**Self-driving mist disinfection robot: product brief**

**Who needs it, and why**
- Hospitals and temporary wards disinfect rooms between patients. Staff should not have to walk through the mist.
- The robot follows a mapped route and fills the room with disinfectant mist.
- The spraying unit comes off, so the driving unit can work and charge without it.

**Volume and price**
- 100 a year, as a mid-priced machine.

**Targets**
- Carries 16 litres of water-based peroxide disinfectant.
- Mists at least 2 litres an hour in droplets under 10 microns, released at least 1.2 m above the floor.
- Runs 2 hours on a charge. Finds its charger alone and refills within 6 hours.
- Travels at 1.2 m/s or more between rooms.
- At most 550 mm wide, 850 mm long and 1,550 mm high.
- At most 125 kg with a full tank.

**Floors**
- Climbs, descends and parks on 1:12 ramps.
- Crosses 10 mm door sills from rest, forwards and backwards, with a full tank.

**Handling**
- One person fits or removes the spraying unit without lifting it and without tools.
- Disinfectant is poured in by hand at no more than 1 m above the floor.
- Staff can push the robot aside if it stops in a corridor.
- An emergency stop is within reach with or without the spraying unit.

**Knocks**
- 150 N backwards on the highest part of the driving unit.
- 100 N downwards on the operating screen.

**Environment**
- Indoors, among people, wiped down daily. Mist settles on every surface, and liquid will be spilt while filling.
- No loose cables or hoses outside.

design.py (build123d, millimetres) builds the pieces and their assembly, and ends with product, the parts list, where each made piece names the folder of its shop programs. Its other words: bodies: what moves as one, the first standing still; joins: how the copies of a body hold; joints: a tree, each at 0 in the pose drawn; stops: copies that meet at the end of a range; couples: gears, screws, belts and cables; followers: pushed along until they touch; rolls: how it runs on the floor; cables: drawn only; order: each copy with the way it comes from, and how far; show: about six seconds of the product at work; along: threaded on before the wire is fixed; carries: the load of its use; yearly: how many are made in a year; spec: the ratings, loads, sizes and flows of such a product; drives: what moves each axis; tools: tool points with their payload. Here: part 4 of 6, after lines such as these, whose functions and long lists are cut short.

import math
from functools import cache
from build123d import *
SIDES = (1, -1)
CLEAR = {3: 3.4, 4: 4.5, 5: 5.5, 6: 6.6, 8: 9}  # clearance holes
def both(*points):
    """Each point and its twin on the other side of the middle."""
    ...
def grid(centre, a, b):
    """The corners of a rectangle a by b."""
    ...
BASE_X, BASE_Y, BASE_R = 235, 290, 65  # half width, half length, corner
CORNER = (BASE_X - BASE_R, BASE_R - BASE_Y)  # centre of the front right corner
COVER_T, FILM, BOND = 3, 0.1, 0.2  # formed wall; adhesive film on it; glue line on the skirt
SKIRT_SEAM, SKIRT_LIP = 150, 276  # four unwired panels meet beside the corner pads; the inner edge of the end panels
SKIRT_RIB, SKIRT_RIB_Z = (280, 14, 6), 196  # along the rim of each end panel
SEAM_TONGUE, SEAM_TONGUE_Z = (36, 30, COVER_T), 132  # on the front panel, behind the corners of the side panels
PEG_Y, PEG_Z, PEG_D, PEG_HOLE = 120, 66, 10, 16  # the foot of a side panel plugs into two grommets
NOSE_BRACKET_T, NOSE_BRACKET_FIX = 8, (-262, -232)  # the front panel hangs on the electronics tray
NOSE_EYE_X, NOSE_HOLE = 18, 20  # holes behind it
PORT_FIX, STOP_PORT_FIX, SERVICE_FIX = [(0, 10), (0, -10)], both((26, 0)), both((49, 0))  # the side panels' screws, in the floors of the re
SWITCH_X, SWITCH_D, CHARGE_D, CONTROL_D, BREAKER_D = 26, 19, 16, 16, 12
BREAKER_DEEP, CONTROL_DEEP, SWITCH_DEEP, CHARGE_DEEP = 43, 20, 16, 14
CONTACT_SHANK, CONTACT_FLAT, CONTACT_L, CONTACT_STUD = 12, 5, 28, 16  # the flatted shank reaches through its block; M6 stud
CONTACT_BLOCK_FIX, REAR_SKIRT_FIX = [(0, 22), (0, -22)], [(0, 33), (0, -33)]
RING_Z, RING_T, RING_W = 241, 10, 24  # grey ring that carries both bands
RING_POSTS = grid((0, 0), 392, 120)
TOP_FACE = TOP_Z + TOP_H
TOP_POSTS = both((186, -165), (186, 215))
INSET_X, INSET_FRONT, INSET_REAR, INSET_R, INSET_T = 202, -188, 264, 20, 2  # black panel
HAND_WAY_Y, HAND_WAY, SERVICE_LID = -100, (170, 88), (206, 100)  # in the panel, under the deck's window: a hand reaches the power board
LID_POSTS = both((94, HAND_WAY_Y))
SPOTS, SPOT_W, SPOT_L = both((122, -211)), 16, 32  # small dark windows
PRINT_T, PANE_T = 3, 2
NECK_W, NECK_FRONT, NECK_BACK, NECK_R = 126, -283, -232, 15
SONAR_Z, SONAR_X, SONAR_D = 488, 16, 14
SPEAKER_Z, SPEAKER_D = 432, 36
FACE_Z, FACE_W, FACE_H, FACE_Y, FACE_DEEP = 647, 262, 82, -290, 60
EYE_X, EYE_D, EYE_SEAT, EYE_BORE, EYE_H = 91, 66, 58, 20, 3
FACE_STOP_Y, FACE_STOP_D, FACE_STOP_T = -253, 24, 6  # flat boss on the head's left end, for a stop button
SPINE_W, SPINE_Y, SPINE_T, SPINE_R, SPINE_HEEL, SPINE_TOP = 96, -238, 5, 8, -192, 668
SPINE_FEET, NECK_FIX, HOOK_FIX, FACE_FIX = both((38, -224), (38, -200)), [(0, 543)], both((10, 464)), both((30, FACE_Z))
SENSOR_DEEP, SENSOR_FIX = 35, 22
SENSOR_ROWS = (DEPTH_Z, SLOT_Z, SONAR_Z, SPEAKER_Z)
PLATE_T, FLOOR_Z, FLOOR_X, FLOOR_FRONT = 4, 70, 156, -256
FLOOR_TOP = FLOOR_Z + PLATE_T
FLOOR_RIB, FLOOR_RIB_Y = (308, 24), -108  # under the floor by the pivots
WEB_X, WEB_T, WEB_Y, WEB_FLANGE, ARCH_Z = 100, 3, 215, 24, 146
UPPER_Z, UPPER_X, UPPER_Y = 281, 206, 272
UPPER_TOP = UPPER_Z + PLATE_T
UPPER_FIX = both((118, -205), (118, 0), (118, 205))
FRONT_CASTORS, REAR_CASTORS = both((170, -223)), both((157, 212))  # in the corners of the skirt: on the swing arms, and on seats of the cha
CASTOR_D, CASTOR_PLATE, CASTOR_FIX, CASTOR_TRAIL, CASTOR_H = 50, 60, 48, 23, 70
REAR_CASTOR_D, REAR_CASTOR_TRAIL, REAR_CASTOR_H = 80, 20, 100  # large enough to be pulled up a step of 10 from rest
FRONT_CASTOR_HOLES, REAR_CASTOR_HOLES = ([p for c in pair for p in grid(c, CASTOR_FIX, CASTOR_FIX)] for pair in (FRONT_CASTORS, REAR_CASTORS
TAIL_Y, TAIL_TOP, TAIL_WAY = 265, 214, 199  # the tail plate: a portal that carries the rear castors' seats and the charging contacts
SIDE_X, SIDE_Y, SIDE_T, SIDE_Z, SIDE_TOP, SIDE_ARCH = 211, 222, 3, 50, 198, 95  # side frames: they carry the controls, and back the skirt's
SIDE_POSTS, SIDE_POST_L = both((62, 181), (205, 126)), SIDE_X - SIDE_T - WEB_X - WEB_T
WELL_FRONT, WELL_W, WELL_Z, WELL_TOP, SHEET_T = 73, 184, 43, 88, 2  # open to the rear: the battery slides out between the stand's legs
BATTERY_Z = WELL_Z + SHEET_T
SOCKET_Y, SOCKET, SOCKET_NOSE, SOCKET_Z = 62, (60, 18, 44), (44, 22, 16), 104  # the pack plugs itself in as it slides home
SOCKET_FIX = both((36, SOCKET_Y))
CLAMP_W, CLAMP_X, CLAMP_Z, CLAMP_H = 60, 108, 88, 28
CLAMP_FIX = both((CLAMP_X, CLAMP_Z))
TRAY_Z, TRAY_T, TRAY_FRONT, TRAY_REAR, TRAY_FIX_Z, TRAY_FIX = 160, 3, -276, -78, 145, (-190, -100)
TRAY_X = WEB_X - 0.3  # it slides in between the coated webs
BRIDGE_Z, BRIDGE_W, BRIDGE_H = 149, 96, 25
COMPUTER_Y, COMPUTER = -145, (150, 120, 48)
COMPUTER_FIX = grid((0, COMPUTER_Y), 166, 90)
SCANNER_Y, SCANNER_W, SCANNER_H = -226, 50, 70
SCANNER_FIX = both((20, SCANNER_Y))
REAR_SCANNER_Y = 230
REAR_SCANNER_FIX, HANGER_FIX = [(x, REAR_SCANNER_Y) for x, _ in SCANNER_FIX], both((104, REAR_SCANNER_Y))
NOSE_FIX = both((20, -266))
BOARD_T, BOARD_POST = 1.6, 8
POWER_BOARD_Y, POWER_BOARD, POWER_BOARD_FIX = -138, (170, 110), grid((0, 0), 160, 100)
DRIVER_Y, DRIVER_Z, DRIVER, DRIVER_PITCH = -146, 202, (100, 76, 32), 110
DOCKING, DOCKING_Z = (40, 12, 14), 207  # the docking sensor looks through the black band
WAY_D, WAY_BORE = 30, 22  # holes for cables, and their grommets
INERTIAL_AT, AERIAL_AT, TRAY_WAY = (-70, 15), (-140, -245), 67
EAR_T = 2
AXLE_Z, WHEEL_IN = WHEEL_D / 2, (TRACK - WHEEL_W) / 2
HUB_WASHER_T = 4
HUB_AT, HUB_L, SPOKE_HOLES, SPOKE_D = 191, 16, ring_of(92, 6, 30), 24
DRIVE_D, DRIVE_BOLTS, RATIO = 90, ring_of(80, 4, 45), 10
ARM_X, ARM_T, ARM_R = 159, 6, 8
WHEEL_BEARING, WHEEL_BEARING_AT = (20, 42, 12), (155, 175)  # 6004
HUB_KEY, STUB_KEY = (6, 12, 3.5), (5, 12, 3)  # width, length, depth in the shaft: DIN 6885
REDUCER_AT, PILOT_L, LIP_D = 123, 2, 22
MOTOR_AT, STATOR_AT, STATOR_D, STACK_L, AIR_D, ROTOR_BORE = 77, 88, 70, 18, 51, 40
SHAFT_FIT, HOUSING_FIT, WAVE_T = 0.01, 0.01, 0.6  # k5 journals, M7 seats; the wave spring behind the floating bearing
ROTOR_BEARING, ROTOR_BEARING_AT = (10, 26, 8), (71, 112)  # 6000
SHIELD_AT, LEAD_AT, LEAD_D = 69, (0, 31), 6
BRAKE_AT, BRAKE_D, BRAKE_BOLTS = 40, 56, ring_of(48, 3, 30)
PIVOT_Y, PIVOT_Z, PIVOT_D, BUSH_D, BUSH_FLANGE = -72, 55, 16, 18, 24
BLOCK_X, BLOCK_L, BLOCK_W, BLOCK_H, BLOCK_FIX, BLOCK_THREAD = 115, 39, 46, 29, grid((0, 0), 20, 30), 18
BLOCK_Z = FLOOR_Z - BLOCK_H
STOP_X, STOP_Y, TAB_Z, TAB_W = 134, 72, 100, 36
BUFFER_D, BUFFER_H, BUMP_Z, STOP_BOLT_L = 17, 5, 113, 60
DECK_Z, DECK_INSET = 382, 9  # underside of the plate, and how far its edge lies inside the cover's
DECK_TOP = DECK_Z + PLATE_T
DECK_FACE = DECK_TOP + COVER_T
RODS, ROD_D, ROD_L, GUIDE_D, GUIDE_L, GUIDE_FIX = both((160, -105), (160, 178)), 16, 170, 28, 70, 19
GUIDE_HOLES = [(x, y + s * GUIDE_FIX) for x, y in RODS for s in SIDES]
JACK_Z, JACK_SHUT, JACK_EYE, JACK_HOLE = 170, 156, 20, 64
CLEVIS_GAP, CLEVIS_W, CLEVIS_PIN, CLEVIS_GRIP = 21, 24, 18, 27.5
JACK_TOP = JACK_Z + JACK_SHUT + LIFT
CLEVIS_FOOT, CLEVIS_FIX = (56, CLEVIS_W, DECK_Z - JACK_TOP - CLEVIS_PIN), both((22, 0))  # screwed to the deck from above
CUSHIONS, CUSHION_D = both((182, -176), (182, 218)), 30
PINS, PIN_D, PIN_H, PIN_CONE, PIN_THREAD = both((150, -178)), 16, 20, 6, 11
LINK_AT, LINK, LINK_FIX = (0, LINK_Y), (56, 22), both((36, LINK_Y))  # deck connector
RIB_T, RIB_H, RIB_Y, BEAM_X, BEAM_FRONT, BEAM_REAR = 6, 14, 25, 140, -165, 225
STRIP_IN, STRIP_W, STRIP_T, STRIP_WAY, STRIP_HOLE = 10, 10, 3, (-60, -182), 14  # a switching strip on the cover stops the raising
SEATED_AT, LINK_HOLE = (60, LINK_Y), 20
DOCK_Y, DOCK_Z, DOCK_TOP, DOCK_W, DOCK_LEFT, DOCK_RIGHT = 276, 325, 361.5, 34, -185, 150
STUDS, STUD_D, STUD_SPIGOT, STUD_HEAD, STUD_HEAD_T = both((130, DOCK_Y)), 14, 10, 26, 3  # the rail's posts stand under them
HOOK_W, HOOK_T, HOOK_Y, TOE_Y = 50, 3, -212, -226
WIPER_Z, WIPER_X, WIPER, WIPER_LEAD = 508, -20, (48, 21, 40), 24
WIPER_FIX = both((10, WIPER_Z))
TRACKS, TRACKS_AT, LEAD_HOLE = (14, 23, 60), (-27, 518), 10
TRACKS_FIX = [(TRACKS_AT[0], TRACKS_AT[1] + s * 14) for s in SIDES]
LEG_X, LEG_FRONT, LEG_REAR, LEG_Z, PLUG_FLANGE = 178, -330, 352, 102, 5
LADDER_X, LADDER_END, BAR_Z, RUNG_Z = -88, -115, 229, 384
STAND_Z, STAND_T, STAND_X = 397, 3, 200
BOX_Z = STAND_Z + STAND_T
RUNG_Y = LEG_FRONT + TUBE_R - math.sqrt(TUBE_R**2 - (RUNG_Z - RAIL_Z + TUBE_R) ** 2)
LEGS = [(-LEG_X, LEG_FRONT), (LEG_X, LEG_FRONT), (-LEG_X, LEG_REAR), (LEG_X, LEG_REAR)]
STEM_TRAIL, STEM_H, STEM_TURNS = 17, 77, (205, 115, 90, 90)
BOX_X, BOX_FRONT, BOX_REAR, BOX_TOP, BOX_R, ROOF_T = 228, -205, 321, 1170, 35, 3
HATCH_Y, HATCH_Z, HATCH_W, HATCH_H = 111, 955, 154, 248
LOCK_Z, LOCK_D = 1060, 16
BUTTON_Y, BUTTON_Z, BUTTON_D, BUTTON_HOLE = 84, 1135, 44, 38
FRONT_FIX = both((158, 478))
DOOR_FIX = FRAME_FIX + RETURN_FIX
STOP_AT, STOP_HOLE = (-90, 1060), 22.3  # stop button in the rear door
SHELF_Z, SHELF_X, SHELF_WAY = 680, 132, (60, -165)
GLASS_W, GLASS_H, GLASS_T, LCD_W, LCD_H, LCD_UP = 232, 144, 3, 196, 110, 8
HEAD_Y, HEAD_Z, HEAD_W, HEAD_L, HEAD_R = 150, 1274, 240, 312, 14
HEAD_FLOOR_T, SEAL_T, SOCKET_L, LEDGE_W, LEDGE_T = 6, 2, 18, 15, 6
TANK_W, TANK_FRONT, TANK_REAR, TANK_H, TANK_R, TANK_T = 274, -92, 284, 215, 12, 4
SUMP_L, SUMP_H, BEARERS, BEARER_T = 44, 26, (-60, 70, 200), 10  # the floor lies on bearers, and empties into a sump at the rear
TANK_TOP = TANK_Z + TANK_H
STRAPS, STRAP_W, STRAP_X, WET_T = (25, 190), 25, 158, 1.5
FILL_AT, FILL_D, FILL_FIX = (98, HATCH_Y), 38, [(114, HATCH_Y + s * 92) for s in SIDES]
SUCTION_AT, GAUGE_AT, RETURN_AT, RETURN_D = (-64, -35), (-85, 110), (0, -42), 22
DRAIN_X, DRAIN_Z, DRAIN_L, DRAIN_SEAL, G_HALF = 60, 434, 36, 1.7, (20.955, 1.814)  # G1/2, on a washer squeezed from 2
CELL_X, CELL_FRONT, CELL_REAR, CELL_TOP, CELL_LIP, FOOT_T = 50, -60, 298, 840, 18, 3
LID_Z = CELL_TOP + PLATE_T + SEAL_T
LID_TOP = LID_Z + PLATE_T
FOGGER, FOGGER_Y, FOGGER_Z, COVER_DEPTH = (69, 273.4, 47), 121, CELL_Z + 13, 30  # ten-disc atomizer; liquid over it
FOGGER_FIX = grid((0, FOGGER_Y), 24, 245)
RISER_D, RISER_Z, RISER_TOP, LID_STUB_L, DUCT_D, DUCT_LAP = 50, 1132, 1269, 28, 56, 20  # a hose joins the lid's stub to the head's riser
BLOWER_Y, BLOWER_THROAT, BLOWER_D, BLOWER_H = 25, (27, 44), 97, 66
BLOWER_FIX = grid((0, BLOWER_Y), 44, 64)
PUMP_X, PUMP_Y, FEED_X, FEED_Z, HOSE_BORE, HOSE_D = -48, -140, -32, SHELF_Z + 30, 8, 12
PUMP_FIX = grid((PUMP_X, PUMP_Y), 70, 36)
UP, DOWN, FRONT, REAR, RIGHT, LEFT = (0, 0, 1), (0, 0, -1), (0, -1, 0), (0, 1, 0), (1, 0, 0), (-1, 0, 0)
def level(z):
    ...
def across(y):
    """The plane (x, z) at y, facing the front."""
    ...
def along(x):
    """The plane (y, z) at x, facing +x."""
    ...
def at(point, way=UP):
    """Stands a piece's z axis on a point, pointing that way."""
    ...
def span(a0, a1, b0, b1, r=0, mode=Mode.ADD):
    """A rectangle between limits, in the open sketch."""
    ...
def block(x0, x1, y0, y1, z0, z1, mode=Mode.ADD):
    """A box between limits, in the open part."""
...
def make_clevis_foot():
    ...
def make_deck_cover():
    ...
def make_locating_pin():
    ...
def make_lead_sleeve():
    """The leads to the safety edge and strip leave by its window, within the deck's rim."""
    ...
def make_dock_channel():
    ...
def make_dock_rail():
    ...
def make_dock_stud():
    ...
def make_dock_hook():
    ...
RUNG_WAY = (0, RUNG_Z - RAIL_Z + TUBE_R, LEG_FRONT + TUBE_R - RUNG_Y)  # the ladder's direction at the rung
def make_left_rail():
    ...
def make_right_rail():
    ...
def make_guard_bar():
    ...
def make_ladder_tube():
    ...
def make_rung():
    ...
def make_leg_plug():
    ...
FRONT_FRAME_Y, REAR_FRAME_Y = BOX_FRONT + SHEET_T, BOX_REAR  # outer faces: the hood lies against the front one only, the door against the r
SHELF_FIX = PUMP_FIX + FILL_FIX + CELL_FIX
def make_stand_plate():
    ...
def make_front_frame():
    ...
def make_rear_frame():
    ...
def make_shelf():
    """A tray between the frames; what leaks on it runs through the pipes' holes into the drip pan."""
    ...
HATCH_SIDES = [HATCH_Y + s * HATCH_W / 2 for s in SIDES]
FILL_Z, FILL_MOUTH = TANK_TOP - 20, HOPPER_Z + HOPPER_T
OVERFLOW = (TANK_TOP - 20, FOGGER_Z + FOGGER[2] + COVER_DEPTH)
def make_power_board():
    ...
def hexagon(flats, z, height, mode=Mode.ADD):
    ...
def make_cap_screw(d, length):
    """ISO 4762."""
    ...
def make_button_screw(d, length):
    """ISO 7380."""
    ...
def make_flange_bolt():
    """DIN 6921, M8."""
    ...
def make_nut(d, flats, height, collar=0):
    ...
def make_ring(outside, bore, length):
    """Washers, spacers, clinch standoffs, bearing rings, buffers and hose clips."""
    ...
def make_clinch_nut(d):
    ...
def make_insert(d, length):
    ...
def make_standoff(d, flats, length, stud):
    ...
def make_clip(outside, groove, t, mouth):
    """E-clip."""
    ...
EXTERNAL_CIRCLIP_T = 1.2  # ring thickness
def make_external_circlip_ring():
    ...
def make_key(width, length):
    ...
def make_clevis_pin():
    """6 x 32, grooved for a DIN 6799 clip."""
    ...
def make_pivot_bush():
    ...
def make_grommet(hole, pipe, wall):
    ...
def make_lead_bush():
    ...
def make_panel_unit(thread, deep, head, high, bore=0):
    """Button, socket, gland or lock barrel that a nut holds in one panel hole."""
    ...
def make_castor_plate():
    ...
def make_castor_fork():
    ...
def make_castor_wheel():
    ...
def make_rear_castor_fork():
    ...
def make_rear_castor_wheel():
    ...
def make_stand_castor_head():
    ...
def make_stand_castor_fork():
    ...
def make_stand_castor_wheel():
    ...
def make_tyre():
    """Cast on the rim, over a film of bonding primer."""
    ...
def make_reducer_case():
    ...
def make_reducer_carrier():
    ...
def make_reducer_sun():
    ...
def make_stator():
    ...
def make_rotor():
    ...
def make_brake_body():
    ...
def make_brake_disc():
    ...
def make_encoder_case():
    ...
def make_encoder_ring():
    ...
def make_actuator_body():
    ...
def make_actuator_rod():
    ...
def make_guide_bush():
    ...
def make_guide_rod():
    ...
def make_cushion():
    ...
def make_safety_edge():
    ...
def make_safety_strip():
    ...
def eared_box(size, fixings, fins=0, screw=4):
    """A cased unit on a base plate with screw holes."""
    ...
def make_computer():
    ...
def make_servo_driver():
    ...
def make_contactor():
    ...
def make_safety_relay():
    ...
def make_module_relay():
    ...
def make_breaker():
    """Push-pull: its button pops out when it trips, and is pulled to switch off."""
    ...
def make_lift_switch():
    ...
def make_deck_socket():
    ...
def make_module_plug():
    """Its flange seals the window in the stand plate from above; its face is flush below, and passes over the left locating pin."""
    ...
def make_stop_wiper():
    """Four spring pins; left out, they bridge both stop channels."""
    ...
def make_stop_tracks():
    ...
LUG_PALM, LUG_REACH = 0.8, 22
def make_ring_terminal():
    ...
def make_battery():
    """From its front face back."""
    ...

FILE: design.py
@cache
def make_battery_socket():
    with BuildPart() as socket:
        (w, h, deep), z = SOCKET_NOSE, SOCKET_Z - FLOOR_TOP
        add(eared_box(SOCKET, [(x, 0) for x, _ in SOCKET_FIX]))
        block(-w / 2, w / 2, 0, SOCKET[1] / 2 + deep, z - h / 2, z + h / 2)
        chamfer(socket.edges().group_by(Axis.Y)[-1], 3)
    return socket.part


@cache
def make_block(w, l, h, r=1):
    """Light strips and small bonded sensors."""
    return slab(w, l, h, r)


@cache
def make_scanner():
    with BuildPart() as scanner:
        add(slab(SCANNER_W, SCANNER_W, 35, 4))
        revolve(profile((0, 35), (23, 35), (21, 58), (23, 58), (23, SCANNER_H, 3), (0, SCANNER_H)))
        holes(3, [(x, 0) for x, _ in SCANNER_FIX], 7)
    return scanner.part


@cache
def make_nose_sensor():
    with BuildPart() as sensor:
        add(slab(60, 22, 20, 3))
        holes(10, both((NOSE_EYE_X, 10)), -1, across(-11))
        holes(3, [(x, 0) for x, _ in NOSE_FIX], 7)
    return sensor.part


@cache
def make_neck_unit(height, lenses, lens_d):
    """A cased sensor or speaker, with two M3 holes in its back."""
    with BuildPart() as unit:
        add(slab(70, height, SENSOR_DEEP - 4, 3))
        bosses(lens_d, [(x, 0) for x in lenses], SENSOR_DEEP)
        holes(3, both((SENSOR_FIX, 0)), 7)
    return unit.part


@cache
def make_eye_camera():
    with BuildPart() as camera:
        lens, board_at = EYE_BORE / 2 - 0.1, -6
        revolve(profile((0, -20), (16, -20), (16, board_at - 2), (27, board_at - 2), (27, board_at), (lens, board_at), (lens, 1, 1), (5, 1), (4, 0), (0, 0)))
    return camera.part


@cache
def make_touch_glass():
    with BuildPart() as glass:
        with BuildSketch():
            RectangleRounded(GLASS_W, GLASS_H, 8)
        extrude(amount=-GLASS_T)
        block(-GLASS_W / 2 + 8, GLASS_W / 2 - 8, -GLASS_H / 2 + 6, GLASS_H / 2 - 6, -GLASS_T - 12, -GLASS_T)
        block(-LCD_W / 2, LCD_W / 2, LCD_UP - LCD_H / 2, LCD_UP + LCD_H / 2, -2, 0, Mode.SUBTRACT)
    return glass.part


@cache
def make_lock_plug():
    with BuildPart() as plug:
        revolve(profile((0, -17), (3, -17), (3, -14.2), (4.95, -14.2), (4.95, 3), (0, 3)))
        with BuildSketch(Plane.YZ):  # the key
            span(-3, 3, 2, 9)
            with Locations((0, 16)):
                Circle(9)
            circles(4, [(0, 20)])
        extrude(amount=1, both=True)
    return plug.part


@cache
def make_lock_cam():
    with BuildPart() as cam:
        extrude(bent(along(-7), [(-8, -16.2), (16, -16.2), (16, -4.1), (34, -4.1)], SHEET_T), 14, dir=RIGHT)
        holes(6, [(0, 0)], -17)
    return cam.part


@cache
def make_stop_button():
    with BuildPart() as button:
        revolve(profile((0, -47), (10, -47), (10, -13), (11, -13), (11, 0), (14.75, 0), (14.75, 11), (9, 11), (9, 20), (20, 20), (20, 39, 6), (0, 39)))
    return button.part


BASE_STOP_DEEP = 26


@cache
def make_base_stop_button():
    with BuildPart() as button:
        r = CONTROL_D / 2
        revolve(profile((0, -BASE_STOP_DEEP), (r - 1, -BASE_STOP_DEEP), (r - 1, -10), (r, -10), (r, 0), (11, 0), (11, 7), (7, 7), (7, 11), (15, 11), (15, 23, 4), (0, 23)))
    return button.part


@cache
def make_atomizer():
    with BuildPart() as atomizer:
        add(slab(*FOGGER, 10))
        holes(20, [(15 * (-1) ** k, 23 * (k - 4.5)) for k in range(10)], -5, level(FOGGER[2]))  # the discs
        holes(4, [(x, y - FOGGER_Y) for x, y in FOGGER_FIX], 8)
    return atomizer.part


IMPELLER_AT = (0, 25, BLOWER_H)


@cache
def make_blower_case():
    with BuildPart() as case:
        (w, l), wheel = BLOWER_THROAT, [IMPELLER_AT[1:]]
        add(slab(56, 78, 3, 5))
        block(-w / 2 - 3, w / 2 + 3, -l / 2 - 2, l / 2 + 3, 0, BLOWER_H)
        bosses(BLOWER_D, wheel, w + 6, along(-w / 2 - 3))
        holes(BLOWER_D - 6, wheel, w, along(-w / 2))
        block(-w / 2, w / 2, -l / 2, l / 2, 0, BLOWER_H, Mode.SUBTRACT)
        holes(56, wheel, w, along(0))  # intake
        bosses(26, wheel, 18, along(-w / 2))  # motor
        holes(CLEAR[4], [(x, y - BLOWER_Y) for x, y in BLOWER_FIX], 3)
    return case.part


@cache
def make_impeller():
    with BuildPart() as impeller:
        revolve(profile((13.05, -12.5), (38, -12.5), (38, -11), (15, -11), (15, 7), (0, 7), (0, 4.7), (13.05, 4.7)))
        with PolarLocations(33, 16):
            Box(9, 1.2, 23, rotation=(0, 0, 25))
    return impeller.part


PUMP_FACE, BARB_L = PUMP_Y + 38, 16


@cache
def make_pump():
    with BuildPart() as pump:
        ports, high = [(x - PUMP_X, FEED_Z - SHELF_Z) for x in (FEED_X, SUCTION_AT[0])], FEED_Z - SHELF_Z
        face = PUMP_FACE - PUMP_Y
        add(slab(82, 50, 3, 5))
        block(-25, 25, face - 32, face, 3, high + 25)
        bosses(42, [(0, high)], 50, across(face - 32))  # motor
        bosses(HOSE_BORE + 0.2, ports, -BARB_L, across(face))
        holes(5.5, ports, BARB_L + 12, across(face + BARB_L))
        block(ports[1][0] - 3, ports[0][0] + 3, face - 16, face - 10, high - 3, high + 3, Mode.SUBTRACT)
        holes(CLEAR[4], [(x - PUMP_X, y - PUMP_Y) for x, y in PUMP_FIX], 3)
    return pump.part


@cache
def make_suction_lance():
    with BuildPart() as lance:
        r, foot = HOSE_BORE / 2 + 0.1, SUMP_H + TANK_T + 4 - TANK_H
        revolve(profile((2.75, foot), (10, foot, 1), (10, foot + 30), (r, foot + 32), (r, -12), (11, -12, 1), (11, 3), (13, 3), (13, 7), (r, 7), (r, 25, 0.5), (2.75, 25)))
    return lance.part


@cache
def make_suction_hose():
    x, y = SUCTION_AT
    return bent_tube(HOSE_D, (HOSE_D - HOSE_BORE) / 2, 40, (x, PUMP_FACE + 1, FEED_Z), (x, y, FEED_Z), (x, y, TANK_TOP + 8))


@cache
def make_float_switch():
    with BuildPart() as switch:
        low = OVERFLOW[1] - 25 - LID_Z
        revolve(profile((0, low), (5, low), (5, low + 3), (12, low + 3, 2), (12, low + 28, 2), (4, low + 28), (4, -4), (7, -4), (7, 0), (4, 0), (4, 12), (0, 12)))
    return switch.part


VALVE_AT, VALVE_SPOUT, VALVE_DROP = 17, 33, 34


@cache
def make_valve_body():
    with BuildPart() as body:
        bosses(G_HALF[0], [(0, 0)], -12)
        hexagon(25, 0, VALVE_SPOUT + 9)
        bosses(14, [(0, VALVE_SPOUT)], VALVE_DROP, across(0))  # spout
        holes(10, [(0, 0)], -VALVE_SPOUT - 17, level(VALVE_SPOUT + 5))
        holes(9.8, [(0, VALVE_SPOUT)], VALVE_DROP, across(0))
        with Locations((0, 0, VALVE_AT)):
            Sphere(9.05, mode=Mode.SUBTRACT)
        holes(6.1, [(0, VALVE_AT)], -20, across(0))
    return body.part


@cache
def make_valve_ball():
    with BuildPart() as ball:
        with Locations((0, 0, VALVE_AT)):
            Sphere(9)
        bosses(6, [(0, VALVE_AT)], -18, across(0))
        block(-14, 14, 15, 23, VALVE_AT - 4, VALVE_AT + 4)
        holes(10, [(0, VALVE_AT)], 20, along(-10))
    return ball.part


# ======================================================================== Places

STANCE = Rot(0, 0, -90)
AXLES = [Location(Plane((0, 0, AXLE_Z), x_dir=(0, s, 0), z_dir=(s, 0, 0))) for s in SIDES]
PIVOTS = [at((0, PIVOT_Y, PIVOT_Z), (s, 0, 0)) for s in SIDES]
HALF_TURNS = [Rot(0, 0, 0), Rot(0, 0, 180)]
CORNERS = [Pos(x, y) * Rot(0, 0, turn) * Pos(-CORNER[0], -CORNER[1]) for (x, y), turn in zip(grid((0, 0), 2 * CORNER[0], 2 * CORNER[1]), (0, 270, 90, 180))]
STOP_BOLTS = both((STOP_X, STOP_Y))
FRONT_SWIVELS = [Pos(x, y, CASTOR_H) * Rot(0, 0, 90) for x, y in FRONT_CASTORS]
REAR_SWIVELS = [Pos(x, y, REAR_CASTOR_H) * Rot(0, 0, 90) for x, y in REAR_CASTORS]
STAND_CASTORS = [Pos(x, y, LEG_Z - PLUG_FLANGE) * Rot(0, 0, turn) for (x, y), turn in zip(LEGS, STEM_TURNS)]
MAIN_SWITCH, CHARGE_SOCKET = (PORT_SEAT.location * Pos(x, 0) for x in (-SWITCH_X, SWITCH_X))
BASE_STOP, FACE_STOP = STOP_SEAT.location, FACE_STOP_SEAT.location
BASE_STOPS = [(BASE_STOP, SIDE_T), (FACE_STOP, FACE_STOP_T)]  # each with its wall
BREAKERS = [BREAKER_SEAT.location * Pos(*p) for p in SERVICE_ROW]
CONTROLS = [CONTROL_SEAT.location * Pos(*p) for p in SERVICE_ROW[::-1]]
INSIDE = Pos(0, 0, -SIDE_T) * Rot(180, 0, 0)  # from a side frame's outer face to its inner one
POCKET_SCREWS = [seat.location * Pos(*p) for seat, points in ((PORT_SEAT, PORT_FIX), (STOP_SEAT, STOP_PORT_FIX), (BREAKER_SEAT, SERVICE_FIX), (CONTROL_SEAT, SERVICE_FIX)) for p in points]
RELAY_SCREWS = [seat.location * Pos(*p) for seat, points in ((RELAY_SEATS[0], RELAY_FIX), (RELAY_SEATS[1], RELAY_FIX), (MODULE_RELAY_SEAT, MODULE_RELAY_FIX)) for p in points]
PEGS = [turn * Pos(0, s * PEG_Y) for turn in HALF_TURNS for s in SIDES]
CONTACTS = [plane.location for plane in CONTACT_PLANES]
CONTACT_STUDS = [place * Pos(0, 0, -CONTACT_L) * Rot(0, 180, 0) for place in CONTACTS]
CONTACT_WASHER_T, CONTACT_NUT_T, SPRING_WASHER_T = 1.6, 3, 0.5
LUG_AT = CONTACT_WASHER_T + CONTACT_NUT_T
EYES = [VISOR_PLANE.location * Pos(x, 0) for x, _ in both((EYE_X, 0))]
NECK_UNITS = [across(SPINE_Y - SPINE_T).location * Pos(0, z) for z in SENSOR_ROWS]
SCREEN, HEAD = SCREEN_PLANE.location, Pos(0, HEAD_Y, HEAD_Z)
LOCK = along(BOX_X).location * Pos(HATCH_Y, LOCK_Z)
BUTTON = along(BOX_X).location * Pos(BUTTON_Y, BUTTON_Z)
STOP = at((STOP_AT[0], BOX_REAR + SHEET_T, STOP_AT[1]), REAR)
VALVE = Location(Plane((DRAIN_X, TANK_REAR + DRAIN_L + DRAIN_SEAL, DRAIN_Z), x_dir=LEFT, z_dir=REAR))
BLOWER = Pos(0, BLOWER_Y, LID_TOP)
LUGS = [HATCH_SIDES[0] + 7, HATCH_SIDES[1] - 2]
POST_TOP = FRONT_FRAME_Y + BOARD_POST
HOSE_ENDS = [at((FEED_X, PUMP_FACE + 5, FEED_Z), REAR), at((FEED_X, CELL_FRONT - 9, FEED_Z), FRONT), at((SUCTION_AT[0], PUMP_FACE + 5, FEED_Z), REAR), at((*SUCTION_AT, TANK_TOP + 13))]
LAMPS = [Pos(s * corner_point(32, 49)[0], corner_point(32, 49)[1], RING_Z - 28) * Rot(0, 0, s * 32) for s in SIDES]
FEED_HOSE_L = CELL_FRONT - PUMP_FACE - 6
HEAD_SPACER_L = HEAD_Z - SOCKET_L - BOX_TOP
DUCT_Z = (LID_TOP + LID_STUB_L - DUCT_LAP, RISER_Z + DUCT_LAP)
HANGER_POST = 8
FILLER = Pos(*FILL_AT, FILL_MOUTH)


def on_level(points, z, way=UP):
    return [at((x, y, z), way) for x, y in points]


def on_wall(points, y, way=FRONT):
    return [at((x, y, z), way) for x, z in points]


def on_sides(points, x, outward=1):
    return [at((s * x, y, z), (s * outward, 0, 0)) for s in SIDES for y, z in points]


def on_axles(points, station, way=UP):
    return [axle * at((x, y, station), way) for axle in AXLES for x, y in points]


if __name__ == "__main__":
    assembly = Compound(children=[
        # Chassis
        STANCE * Pos(0, 0, FLOOR_Z) * make_floor(),  # Floor-1
        STANCE * Pos(0, FLOOR_RIB_Y, FLOOR_Z) * make_floor_rib(),  # Floor rib-1
        *[STANCE * turn * make_web() for turn in HALF_TURNS],  # Web
        STANCE * make_battery_well(),  # Battery well-1
        STANCE * make_tail_plate(),  # Tail plate-1
        *[STANCE * Pos(0, 0, REAR_CASTOR_H + ARM_T / 2) * Rot(0, turn, 0) * make_castor_seat() for turn in (0, 180)],  # Castor seat
        STANCE * make_bridge(),  # Bridge-1
        STANCE * Pos(0, 0, BRIDGE_Z + WEB_T) * make_clevis(),  # Clevis-1
        *[STANCE * p * make_castor_plate() for p in FRONT_SWIVELS],  # Castor plate
        *[STANCE * p * make_castor_fork() for p in FRONT_SWIVELS],  # Castor fork
        *[STANCE * p * make_castor_wheel() for p in FRONT_SWIVELS],  # Castor wheel
        *[STANCE * p * make_castor_plate() for p in REAR_SWIVELS],  # Rear castor plate
        *[STANCE * p * make_rear_castor_fork() for p in REAR_SWIVELS],  # Rear castor fork
        *[STANCE * p * make_rear_castor_wheel() for p in REAR_SWIVELS],  # Rear castor wheel
        *[STANCE * p * make_button_screw(6, 10) for p in on_level(FRONT_CASTOR_HOLES, CASTOR_H - SHEET_T, DOWN) + on_level(REAR_CASTOR_HOLES, REAR_CASTOR_H - SHEET_T, DOWN)],  # Castor screw
        *[STANCE * p * make_clinch_nut(6) for p in on_sides(SIDE_POSTS, WEB_X, -1)],  # Post nut
        *[STANCE * p * make_standoff(6, 10, SIDE_POST_L, 8) for p in on_sides(SIDE_POSTS, WEB_X + WEB_T)],  # Side post
        STANCE * make_right_frame(),  # Right side frame-1
        STANCE * make_left_frame(),  # Left side frame-1
        *[STANCE * p * make_button_screw(6, 12) for p in on_sides(SIDE_POSTS, SIDE_X)],  # Side frame screw
        *[STANCE * p * INSIDE * make_clinch_nut(4) for p in POCKET_SCREWS],  # Pocket nut
        *[STANCE * p * make_clinch_nut(4) for p in RELAY_SCREWS],  # Relay nut
        *[STANCE * p * side_seat(1, 0, PEG_Z).location * make_grommet(PEG_HOLE, PEG_D, SIDE_T) for p in PEGS],  # Peg grommet
        STANCE * Pos(0, 0, UPPER_Z) * make_upper_plate(),  # Upper plate-1
        *[STANCE * p * make_button_screw(5, 10) for p in on_level(UPPER_FIX, UPPER_TOP)],  # Upper plate screw
        *[STANCE * p * make_clinch_nut(5) for p in on_level(UPPER_FIX, UPPER_Z - WEB_T, DOWN)],  # Web nut
        *[STANCE * p * make_grommet(WAY_D, WAY_BORE, PLATE_T) for p in on_level(CABLE_WAYS, UPPER_TOP)],  # Neck grommet
        # Suspension
        STANCE * make_right_arm(),  # Right swing arm-1
        STANCE * make_left_arm(),  # Left swing arm-1
        *[STANCE * p * make_castor_pad() for p in on_level(FRONT_CASTORS, FLOOR_Z)],  # Castor pad
        *[STANCE * Pos(s * (BLOCK_X + BLOCK_L / 2), PIVOT_Y, BLOCK_Z) * make_pivot_block() for s in SIDES],  # Pivot block
        *[STANCE * p * make_cap_screw(6, 20) for p in on_level(BLOCK_HOLES, FLOOR_TOP)],  # Pivot block screw
        *[STANCE * p * at((0, 0, x), way) * make_pivot_bush() for p in PIVOTS for x, way in ((BLOCK_X, DOWN), (BLOCK_X + BLOCK_L, UP))],  # Pivot bush
        *[STANCE * p * make_pivot_pin() for p in PIVOTS],  # Pivot pin
        *[STANCE * Location(Plane((s * (PIN_GROOVE[0] + 0.02), PIVOT_Y, PIVOT_Z), x_dir=UP, z_dir=(s, 0, 0))) * make_clip(23, PIN_ROOT, 1.3, 10.4) for s in SIDES],  # Pivot clip
        *[STANCE * p * make_ring(BUFFER_D, 8.4, BUFFER_H) for z in (FLOOR_TOP, BUMP_Z) for p in on_level(STOP_BOLTS, z)],  # Rubber buffer
        *[STANCE * p * make_flange_bolt() for p in on_level(STOP_BOLTS, BUMP_Z + BUFFER_H)],  # Stop bolt
        *[STANCE * p * make_nut(8, 13, 6.8) for p in on_level(STOP_BOLTS, FLOOR_Z, DOWN)],  # Stop bolt nut
        # Wheel drives
        *[STANCE * a * make_bearing_housing() for a in AXLES],  # Bearing housing
        *[STANCE * a * Pos(0, 0, x) * make_ring(WHEEL_BEARING[1], 27.2, WHEEL_BEARING[2]) for a in AXLES for x in WHEEL_BEARING_AT],  # Wheel bearing outer
        *[STANCE * a * Pos(0, 0, x) * make_ring(27, WHEEL_BEARING[0], WHEEL_BEARING[2]) for a in AXLES for x in WHEEL_BEARING_AT],  # Wheel bearing inner
        *[STANCE * a * Pos(0, 0, SPACER_AT) * make_bearing_spacer() for a in AXLES],  # Bearing spacer
        *[STANCE * a * Pos(0, 0, SPACER_AT) * make_inner_spacer() for a in AXLES],  # Inner spacer
        *[STANCE * a * make_wheel_shaft() for a in AXLES],  # Wheel shaft
        *[STANCE * a * Pos(0, 0, SHAFT_GROOVE[1] - EXTERNAL_CIRCLIP_T) * make_external_circlip_ring() for a in AXLES],  # Shaft circlip
        *[STANCE * a * KEYS[0][0].location * make_key(*HUB_KEY[:2]) for a in AXLES],  # Hub key
        *[STANCE * a * KEYS[1][0].location * make_key(*STUB_KEY[:2]) for a in AXLES],  # Reducer key
        *[STANCE * a * make_rim() for a in AXLES],  # Rim
        *[STANCE * a * make_tyre() for a in AXLES],  # Tyre
        *[STANCE * a * Pos(0, 0, HUB_AT + HUB_L) * make_ring(30, 8.4, HUB_WASHER_T) for a in AXLES],  # Wheel washer
        *[STANCE * a * Pos(0, 0, HUB_AT + HUB_L + HUB_WASHER_T) * make_button_screw(8, 20) for a in AXLES],  # Wheel screw
        *[STANCE * a * make_reducer_case() for a in AXLES],  # Reducer case
        *[STANCE * a * make_reducer_carrier() for a in AXLES],  # Reducer carrier
        *[STANCE * a * make_reducer_sun() for a in AXLES],  # Reducer sun
        *[STANCE * p * make_cap_screw(5, 50) for p in on_axles(DRIVE_BOLTS, ARM_X + ARM_T)],  # Drive screw
        *[STANCE * a * make_motor_housing() for a in AXLES],  # Motor housing
        *[STANCE * a * make_stator() for a in AXLES],  # Stator
        *[STANCE * a * Pos(0, 0, STATOR_AT) * make_rotor() for a in AXLES],  # Rotor
        *[STANCE * a * make_rotor_shaft() for a in AXLES],  # Rotor shaft
        *[STANCE * a * Pos(0, 0, x) * make_ring(ROTOR_BEARING[1], 15.3, ROTOR_BEARING[2]) for a in AXLES for x in ROTOR_BEARING_AT],  # Rotor bearing outer
        *[STANCE * a * Pos(0, 0, x) * make_ring(15.1, ROTOR_BEARING[0], ROTOR_BEARING[2]) for a in AXLES for x in ROTOR_BEARING_AT],  # Rotor bearing inner
        *[STANCE * a * make_end_shield() for a in AXLES],  # End shield
        *[STANCE * a * Pos(0, 0, ROTOR_BEARING_AT[0] - WAVE_T) * make_ring(25.5, LIP_D, WAVE_T) for a in AXLES],  # Wave spring
        *[STANCE * p * make_cap_screw(4, 16) for p in on_axles(DRIVE_BOLTS, SHIELD_AT, DOWN)],  # Shield screw
        *[STANCE * a * make_brake_body() for a in AXLES],  # Brake body
        *[STANCE * a * make_brake_disc() for a in AXLES],  # Brake disc
        *[STANCE * a * make_encoder_case() for a in AXLES],  # Encoder case
        *[STANCE * a * make_encoder_ring() for a in AXLES],  # Encoder ring
        *[STANCE * p * make_cap_screw(3, 40) for p in on_axles(BRAKE_BOLTS, BRAKE_AT - WET_T, DOWN)],  # Brake screw
        # Base electrics
        STANCE * Pos(0, WELL_FRONT + SHEET_T, BATTERY_Z) * make_battery(),  # Battery-1
        STANCE * Pos(0, SOCKET_Y, FLOOR_TOP) * make_battery_socket(),  # Battery socket-1
        STANCE * across(TAIL_Y).location * Pos(0, CLAMP_Z) * make_battery_pad(),  # Battery pad-1
        STANCE * make_battery_clamp(),  # Battery clamp-1
        *[STANCE * p * make_button_screw(4, 10) for p in on_wall(CLAMP_FIX, TAIL_Y + TRAY_T, REAR)],  # Battery clamp screw
        STANCE * Pos(0, COMPUTER_Y, FLOOR_TOP) * make_computer(),  # Computer-1
        STANCE * RELAY_SEATS[1].location * INSIDE * make_contactor(),  # Contactor-1
        STANCE * RELAY_SEATS[0].location * INSIDE * make_safety_relay(),  # Safety relay-1
        STANCE * MODULE_RELAY_SEAT.location * INSIDE * Rot(0, 0, 90) * make_module_relay(),  # Module relay-1
        *[STANCE * p * INSIDE * Pos(0, 0, EAR_T) * make_button_screw(4, 8) for p in RELAY_SCREWS],  # Relay screw
        *[STANCE * p * make_button_screw(4, 8) for p in on_level(COMPUTER_FIX + SOCKET_FIX, FLOOR_TOP + EAR_T)],  # Floor screw
        STANCE * make_electronics_tray(),  # Electronics tray-1
        *[STANCE * p * make_button_screw(5, 10) for p in on_sides([(y, TRAY_FIX_Z) for y in TRAY_FIX], WEB_X + WEB_T)],  # Tray screw
        *[STANCE * p * make_clinch_nut(5) for p in on_sides([(y, TRAY_FIX_Z) for y in TRAY_FIX + NOSE_BRACKET_FIX], TRAY_X - TRAY_T, -1)],  # Tray nut
        *[STANCE * p * make_grommet(WAY_D, WAY_BORE, TRAY_T) for p in on_level(CABLE_WAYS, TRAY_Z)],  # Tray grommet
        STANCE * Pos(0, SCANNER_Y, TRAY_Z) * make_scanner(),  # Laser scanner-1
        STANCE * Pos(0, NOSE_FIX[0][1], TRAY_Z) * make_nose_sensor(),  # Drop sensor-1
        *[STANCE * p * make_button_screw(3, 8) for p in on_level(SCANNER_FIX + NOSE_FIX, TRAY_Z - TRAY_T, DOWN)],  # Scanner screw
        STANCE * Pos(0, REAR_SCANNER_Y, UPPER_TOP) * make_scanner_hanger(),  # Scanner hanger-1
        *[STANCE * p * make_button_screw(4, 8) for p in on_level(HANGER_FIX, UPPER_TOP + TRAY_T)],  # Hanger screw
        STANCE * Pos(0, REAR_SCANNER_Y, UPPER_TOP - HANGER_POST) * Rot(180, 0, 0) * make_scanner(),  # Laser scanner-2
        *[STANCE * p * make_standoff(3, 5.5, HANGER_POST, 6) for p in on_level(REAR_SCANNER_FIX, UPPER_TOP - HANGER_POST)],  # Scanner post
        *[STANCE * p * make_button_screw(3, 8) for p in on_level(REAR_SCANNER_FIX, UPPER_TOP + TRAY_T)],  # Scanner post screw
        *[STANCE * p * make_standoff(3, 5.5, BOARD_POST, 6) for p in on_level(POWER_BOARD_POSTS, TRAY_Z)],  # Board post
        STANCE * Pos(0, POWER_BOARD_Y, TRAY_Z + BOARD_POST) * make_power_board(),  # Power board-1
        *[STANCE * p * make_button_screw(3, 6) for p in on_level(POWER_BOARD_POSTS, TRAY_Z + BOARD_POST + BOARD_T)],  # Power board screw
        *[STANCE * Location(Plane((s * (WEB_X + WEB_T), DRIVER_Y, DRIVER_Z), x_dir=REAR, z_dir=(s, 0, 0))) * make_servo_driver() for s in SIDES],  # Servo driver
        *[STANCE * p * make_button_screw(3, 6) for p in on_sides([(y, DRIVER_Z) for y in DRIVER_FIX], WEB_X + WEB_T + EAR_T)],  # Driver screw
        STANCE * Pos(*INERTIAL_AT, BRIDGE_Z + WEB_T) * make_block(36, 36, 14, 3),  # Inertial unit-1
        STANCE * Pos(*AERIAL_AT, UPPER_TOP) * make_block(90, 14, 8, 3),  # Aerial-1
        # Lift
        STANCE * Pos(0, 0, JACK_Z) * make_actuator_body(),  # Actuator body-1
        STANCE * Pos(0, 0, JACK_TOP) * make_actuator_rod(),  # Actuator rod-1
        *[STANCE * at((CLEVIS_GAP / 2 + WEB_T, 0, z), RIGHT) * make_clevis_pin() for z in (JACK_Z, JACK_TOP)],  # Clevis pin
        *[STANCE * Location(Plane((CLEVIS_GAP / 2 + WEB_T - CLEVIS_GRIP - 0.05, 0, z), x_dir=way, z_dir=LEFT)) * make_clip(11, 5, 0.7, 4.1) for z, way in ((JACK_Z, DOWN), (JACK_TOP, FRONT))],  # Clevis clip

        *[STANCE * p * make_guide_bush() for p in on_level(RODS, UPPER_TOP)],  # Guide bush
        *[STANCE * p * make_cap_screw(4, 12) for p in on_level(GUIDE_HOLES, UPPER_TOP + 6)],  # Guide screw
        *[STANCE * p * make_guide_rod() for p in on_level(RODS, DECK_Z)],  # Guide rod
        *[STANCE * p * make_button_screw(8, 20) for p in on_level(RODS, DECK_TOP)],  # Rod screw
        STANCE * Pos(0, 0, DECK_Z) * make_deck_plate(),  # Deck plate-1
        *[STANCE * Pos(0, s * RIB_Y, DECK_Z) * make_deck_rib() for s in SIDES],  # Deck rib
        *[STANCE * Pos(s * BEAM_X, (BEAM_FRONT + BEAM_REAR) / 2, DECK_Z) * Rot(0, 0, 90) * make_deck_beam() for s in SIDES],  # Deck beam
        STANCE * Pos(0, 0, DECK_Z) * make_safety_edge(),  # Safety edge-1
        *[STANCE * Pos(*p, DECK_Z) * make_lead_sleeve() for p in (LINK_AT, SEATED_AT)],  # Lead sleeve
        STANCE * Pos(0, 0, JACK_TOP + CLEVIS_PIN) * Rot(180, 0, 0) * make_clevis(),  # Clevis-2
        STANCE * Pos(0, 0, JACK_TOP + CLEVIS_PIN) * make_clevis_foot(),  # Clevis foot-1
        *[STANCE * p * make_button_screw(6, 10) for p in on_level(CLEVIS_FIX, DECK_TOP)],  # Clevis screw
        STANCE * make_deck_cover(),  # Deck cover-1
        STANCE * Pos(0, 0, DECK_FACE) * make_safety_strip(),  # Safety strip-1
        *[STANCE * p * make_cushion() for p in on_level(CUSHIONS, DECK_FACE)],  # Cushion
        *[STANCE * p * make_clinch_nut(6) for p in on_level(CUSHIONS, DECK_Z, DOWN)],  # Cushion nut
        *[STANCE * p * make_locating_pin() for p in on_level(PINS, DECK_TOP)],  # Locating pin
        *[STANCE * p * make_button_screw(6, 12) for p in on_level(PINS, DECK_Z, DOWN)],  # Pin screw
        STANCE * Pos(*LINK_AT, DECK_TOP) * make_deck_socket(),  # Deck socket-1
        *[STANCE * p * make_button_screw(3, 6) for p in on_level(LINK_FIX, DECK_TOP + EAR_T)],  # Deck socket screw
        STANCE * Pos(*SEATED_AT, DECK_TOP) * make_panel_unit(12, 22, 17, STAND_Z - DECK_TOP - 2),  # Seat switch-1
        STANCE * Pos(*SEATED_AT, DECK_Z - 4) * make_nut(12, 17, 4),  # Seat switch nut-1
        # Module dock
        *[STANCE * p * make_standoff(6, 10, DOCK_Z - UPPER_TOP, 8) for p in on_level(STUDS, UPPER_TOP)],  # Dock post
        STANCE * Pos(0, DOCK_Y, DOCK_Z) * make_dock_channel(),  # Dock channel-1
        STANCE * Pos(0, DOCK_Y, DOCK_TOP - PLATE_T) * make_dock_rail(),  # Dock rail-1
        *[STANCE * p * make_button_screw(6, 12) for p in on_level(STUDS, DOCK_Z + SHEET_T)],  # Dock screw
        *[STANCE * p * make_dock_stud() for p in on_level(STUDS, STAND_Z)],  # Dock stud
        STANCE * make_dock_hook(),  # Dock hook-1
        STANCE * make_stop_wiper(),  # Stop wiper-1
        *[STANCE * p * make_lead_bush() for p in (at((WIPER_LEAD, SPINE_Y - SPINE_T, WIPER_Z), FRONT), at((*STRIP_WAY, DECK_Z), DOWN))],  # Lead bush
        *[STANCE * p * make_button_screw(4, 16) for p in on_wall(HOOK_FIX + WIPER_FIX, NECK_BACK + HOOK_T, REAR)],  # Hook screw
        STANCE * across(BOX_FRONT).location * Pos(*TRACKS_AT) * make_stop_tracks(),  # Stop tracks-1
        *[STANCE * p * make_button_screw(3, 8) for p in on_wall(TRACKS_FIX, BOX_FRONT + SHEET_T, REAR)],  # Tracks screw
        # Base covers
        STANCE * make_right_skirt(),  # Right skirt-1
        STANCE * make_left_skirt(),  # Left skirt-1
        STANCE * make_front_skirt(),  # Front skirt-1
        STANCE * make_rear_skirt(),  # Rear skirt-1
        *[STANCE * skirt_wall(way, 0, SKIRT_RIB_Z).location * Pos(0, SKIRT_RIB[2] / 2, -COVER_T - SKIRT_RIB[1] / 2) * Rot(90, 0, 0) * make_skirt_rib() for way in (FRONT, REAR)],  # Skirt rib
        *[STANCE * skirt_wall(FRONT, s * SKIRT_SEAM, SEAM_TONGUE_Z).offset(-2 * COVER_T).location * make_seam_tongue() for s in SIDES],  # Seam tongue
        *[STANCE * p * make_skirt_peg() for p in PEGS],  # Skirt peg
        *[STANCE * Pos(x, 0) * make_nose_bracket() for x in (TRAY_X, -TRAY_X - NOSE_BRACKET_T)],  # Nose bracket
        *[STANCE * p * make_button_screw(5, 16) for p in on_sides([(y, TRAY_FIX_Z) for y in NOSE_BRACKET_FIX], TRAY_X + NOSE_BRACKET_T)],  # Nose screw
        *[STANCE * p * Pos(0, 0, PANE_T) * make_button_screw(4, 8) for p in POCKET_SCREWS],  # Pocket screw
        *[STANCE * c * Pos(*p, FILM) * make_button_screw(4, 10) for c in CONTACTS for p in REAR_SKIRT_FIX],  # Skirt screw
        *[STANCE * c * make_corner_pad() for c in CORNERS],  # Corner pad
        STANCE * NOSE_PLANE.offset(BOND).location * make_nose_window(),  # Nose window-1
        STANCE * PORT_PLANE.location * make_switch_pocket(),  # Switch pocket-1
        STANCE * STOP_PORT_PLANE.location * make_stop_pocket(),  # Stop pocket-1
        *[STANCE * plane.location * make_service_pocket() for plane in SERVICE_PLANES],  # Service pocket
        # Controls on the side frames, contacts on the tail plate
        STANCE * MAIN_SWITCH * make_panel_unit(SWITCH_D, SWITCH_DEEP, 23, 5),  # Main switch-1
        STANCE * MAIN_SWITCH * INSIDE * make_nut(SWITCH_D, 22, 3),  # Main switch nut-1
        STANCE * CHARGE_SOCKET * make_panel_unit(CHARGE_D, CHARGE_DEEP, 20, 4),  # Charge socket-1
        STANCE * CHARGE_SOCKET * INSIDE * make_nut(CHARGE_D, 19, 3),  # Charge socket nut-1
        *[STANCE * p * make_base_stop_button() for p, _ in BASE_STOPS],  # Base stop button
        *[STANCE * p * Pos(0, 0, -wall) * Rot(180, 0, 0) * make_nut(CONTROL_D, 19, 4) for p, wall in BASE_STOPS],  # Base stop button nut
        STANCE * BREAKERS[0] * make_breaker(),  # Control breaker-1
        STANCE * BREAKERS[0] * make_nut(BREAKER_D, 15, 3),  # Control breaker nut-1
        STANCE * BREAKERS[1] * make_breaker(),  # Drive breaker-1
        STANCE * BREAKERS[1] * make_nut(BREAKER_D, 15, 3),  # Drive breaker nut-1
        STANCE * BREAKERS[2] * make_breaker(),  # Module breaker-1
        STANCE * BREAKERS[2] * make_nut(BREAKER_D, 15, 3),  # Module breaker nut-1
        STANCE * CONTROLS[0] * make_panel_unit(CONTROL_D, CONTROL_DEEP, 20, 5),  # Brake release-1
        STANCE * CONTROLS[0] * INSIDE * make_nut(CONTROL_D, 19, 3),  # Brake release nut-1
        STANCE * CONTROLS[1] * make_lift_switch(),  # Lift switch-1
        STANCE * CONTROLS[1] * INSIDE * make_nut(CONTROL_D, 19, 3),  # Lift switch nut-1
        STANCE * CONTROLS[2] * make_panel_unit(CONTROL_D, CONTROL_DEEP, 20, 3),  # Reset button-1
        STANCE * CONTROLS[2] * INSIDE * make_nut(CONTROL_D, 19, 3),  # Reset button nut-1
        STANCE * across(TAIL_Y + DOCKING[2]).location * Pos(0, DOCKING_Z) * make_block(*DOCKING),  # Docking sensor-1
        *[STANCE * c * make_contact_block() for c in CONTACTS],  # Contact block
        *[STANCE * seat.location * Pos(*p, 2 * PRINT_T) * make_button_screw(4, 10) for seat in CONTACT_SEATS for p in CONTACT_BLOCK_FIX],  # Contact block screw
        *[STANCE * c * Pos(*p, -COVER_T) * make_insert(4, 6) for c in CONTACTS for p in REAR_SKIRT_FIX],  # Contact block insert
        *[STANCE * c * make_charging_contact() for c in CONTACTS],  # Charging contact
        *[STANCE * p * make_ring(18, 6.4, CONTACT_WASHER_T) for p in CONTACT_STUDS],  # Contact washer
        *[STANCE * p * Pos(0, 0, z) * make_nut(6, 10, CONTACT_NUT_T) for p in CONTACT_STUDS for z in (CONTACT_WASHER_T, LUG_AT + LUG_PALM + SPRING_WASHER_T)],  # Contact nut
        *[STANCE * p * Pos(0, 0, LUG_AT) * make_ring_terminal() for p in CONTACT_STUDS],  # Contact lug
        *[STANCE * p * Pos(0, 0, LUG_AT + LUG_PALM) * make_ring(12, 6.4, SPRING_WASHER_T) for p in CONTACT_STUDS],  # Contact spring washer
        # Bands and top
        STANCE * Pos(0, 0, RING_Z) * make_band_ring(),  # Band ring-1
        *[STANCE * p * make_standoff(4, 7, UPPER_Z - RING_Z - RING_T, 6) for p in on_level(RING_POSTS, UPPER_Z, DOWN)],  # Ring post
        *[STANCE * p * make_button_screw(4, 16) for p in on_level(RING_POSTS, RING_Z, DOWN)],  # Ring screw
        STANCE * make_front_band(),  # Front black band-1
        STANCE * HALF_TURNS[1] * make_rear_band(),  # Rear black band-1
        STANCE * make_right_lens(),  # Right corner lens-1
        STANCE * make_left_lens(),  # Left corner lens-1
        *[STANCE * p * make_block(36, 10, 28) for p in LAMPS],  # Corner lamp
        *[STANCE * turn * make_end_light() for turn in HALF_TURNS],  # End light band
        *[STANCE * turn * make_side_light() for turn in HALF_TURNS],  # Side light band
        *[STANCE * turn * Pos(0, 0, flip * sum(LIGHT_Z)) * Rot(0, 180 * flip, 0) * make_dark_corner() for turn in HALF_TURNS for flip in (0, 1)],  # Dark corner
        *[STANCE * turn * Pos(0, 17 - BASE_Y, LIGHT_Z[0]) * make_block(330, 10, 8) for turn in HALF_TURNS],  # End light strip
        *[STANCE * turn * Pos(BASE_X - 16, 0, LIGHT_Z[0]) * make_block(10, 440, 8) for turn in HALF_TURNS],  # Side light strip
        STANCE * make_top_cover(),  # Top cover-1
        STANCE * Pos(0, 0, TOP_FACE + FILM) * make_top_panel(),  # Top panel-1
        *[STANCE * p * make_standoff(4, 7, TOP_FACE - COVER_T - UPPER_TOP, 6) for p in on_level(TOP_POSTS + LID_POSTS, UPPER_TOP)],  # Top post
        STANCE * Pos(0, HAND_WAY_Y, TOP_FACE + FILM + INSET_T) * make_service_lid(),  # Service lid-1
        *[STANCE * p * make_button_screw(4, 12) for p in on_level(TOP_POSTS, TOP_FACE + FILM + INSET_T) + on_level(LID_POSTS, TOP_FACE + FILM + 2 * INSET_T)],  # Top screw
        *[STANCE * Pos(x, y, TOP_FACE + FILM) * make_spot_window() for x, y in SPOTS],  # Spot window
        # Neck
        STANCE * make_spine(),  # Spine-1
        *[STANCE * p * make_cap_screw(4, 10) for p in on_level(SPINE_FEET, UPPER_TOP + SPINE_T)],  # Spine screw
        STANCE * NECK_UNITS[0] * make_neck_unit(36, (-22, 0, 22), 14),  # Depth camera-1
        STANCE * NECK_UNITS[1] * make_neck_unit(14, (-24, 24), 8),  # Range sensor-1
        STANCE * NECK_UNITS[2] * make_neck_unit(20, (-SONAR_X, SONAR_X), 16),  # Sonar-1
        STANCE * NECK_UNITS[3] * make_neck_unit(42, (0,), SPEAKER_D),  # Speaker-1
        *[STANCE * p * make_button_screw(3, 10) for p in on_wall(both(*[(SENSOR_FIX, z) for z in SENSOR_ROWS]), SPINE_Y, REAR)],  # Sensor screw
        STANCE * make_neck(),  # Neck-1
        *[STANCE * p * make_button_screw(4, 10) for p in on_wall(NECK_FIX, NECK_BACK, REAR)],  # Neck screw
        STANCE * DEPTH_PLANE.offset(-PANE_T).location * make_depth_window(),  # Depth window-1
        STANCE * SLOT_PLANE.offset(-PANE_T).location * make_slot_window(),  # Slot window-1
        STANCE * make_camera_head(),  # Camera head-1
        *[STANCE * p * make_button_screw(4, 12) for p in on_wall(FACE_FIX, FACE_Y + FACE_DEEP, REAR)],  # Camera head screw
        STANCE * VISOR_PLANE.offset(-PANE_T).location * make_visor(),  # Visor-1
        STANCE * BROW_PLANE.offset(-PANE_T).location * make_brow_window(),  # Brow window-1
        *[STANCE * p * make_eye_ring() for p in EYES],  # Eye ring
        *[STANCE * p * make_eye_camera() for p in EYES],  # Eye camera
        # Stand and frame
        STANCE * Pos(0, 0, STAND_Z) * make_stand_plate(),  # Stand plate-1
        STANCE * make_left_rail(),  # Left rail-1
        STANCE * make_right_rail(),  # Right rail-1
        STANCE * make_guard_bar(),  # Guard bar-1
        STANCE * make_ladder_tube(),  # Ladder tube-1
        STANCE * at((0, RUNG_Y, RUNG_Z)) * Rot(-math.degrees(math.atan2(*RUNG_WAY[1:])), 0, 0) * make_rung(),  # Rung-1
        *[STANCE * p * make_leg_plug() for p in on_level(LEGS, LEG_Z)],  # Leg plug
        *[STANCE * p * make_stand_castor_head() for p in STAND_CASTORS],  # Stand castor head
        *[STANCE * p * make_stand_castor_fork() for p in STAND_CASTORS],  # Stand castor fork
        *[STANCE * p * make_stand_castor_wheel() for p in STAND_CASTORS],  # Stand castor wheel
        STANCE * make_front_frame(),  # Front frame-1
        STANCE * make_rear_frame(),  # Rear frame-1
        STANCE * make_shelf(),  # Shelf-1
        *[STANCE * p * make_clinch_nut(4) for p in on_wall(FRONT_FIX, FRONT_FRAME_Y + SHEET_T, REAR)],  # Front nut
        *[STANCE * p * make_clinch_nut(4) for p in on_wall(DOOR_FIX, BOX_REAR - SHEET_T)],  # Door nut
        *[STANCE * p * make_clinch_nut(4) for p in on_level(SHELF_FIX, SHELF_Z - SHEET_T, DOWN)],  # Shelf nut
        STANCE * Pos(*SHELF_WAY, SHELF_Z) * make_grommet(WAY_D, WAY_BORE, SHEET_T),  # Harness grommet-1
        STANCE * Pos(*LINK_AT, BOX_Z) * make_module_plug(),  # Module plug-1
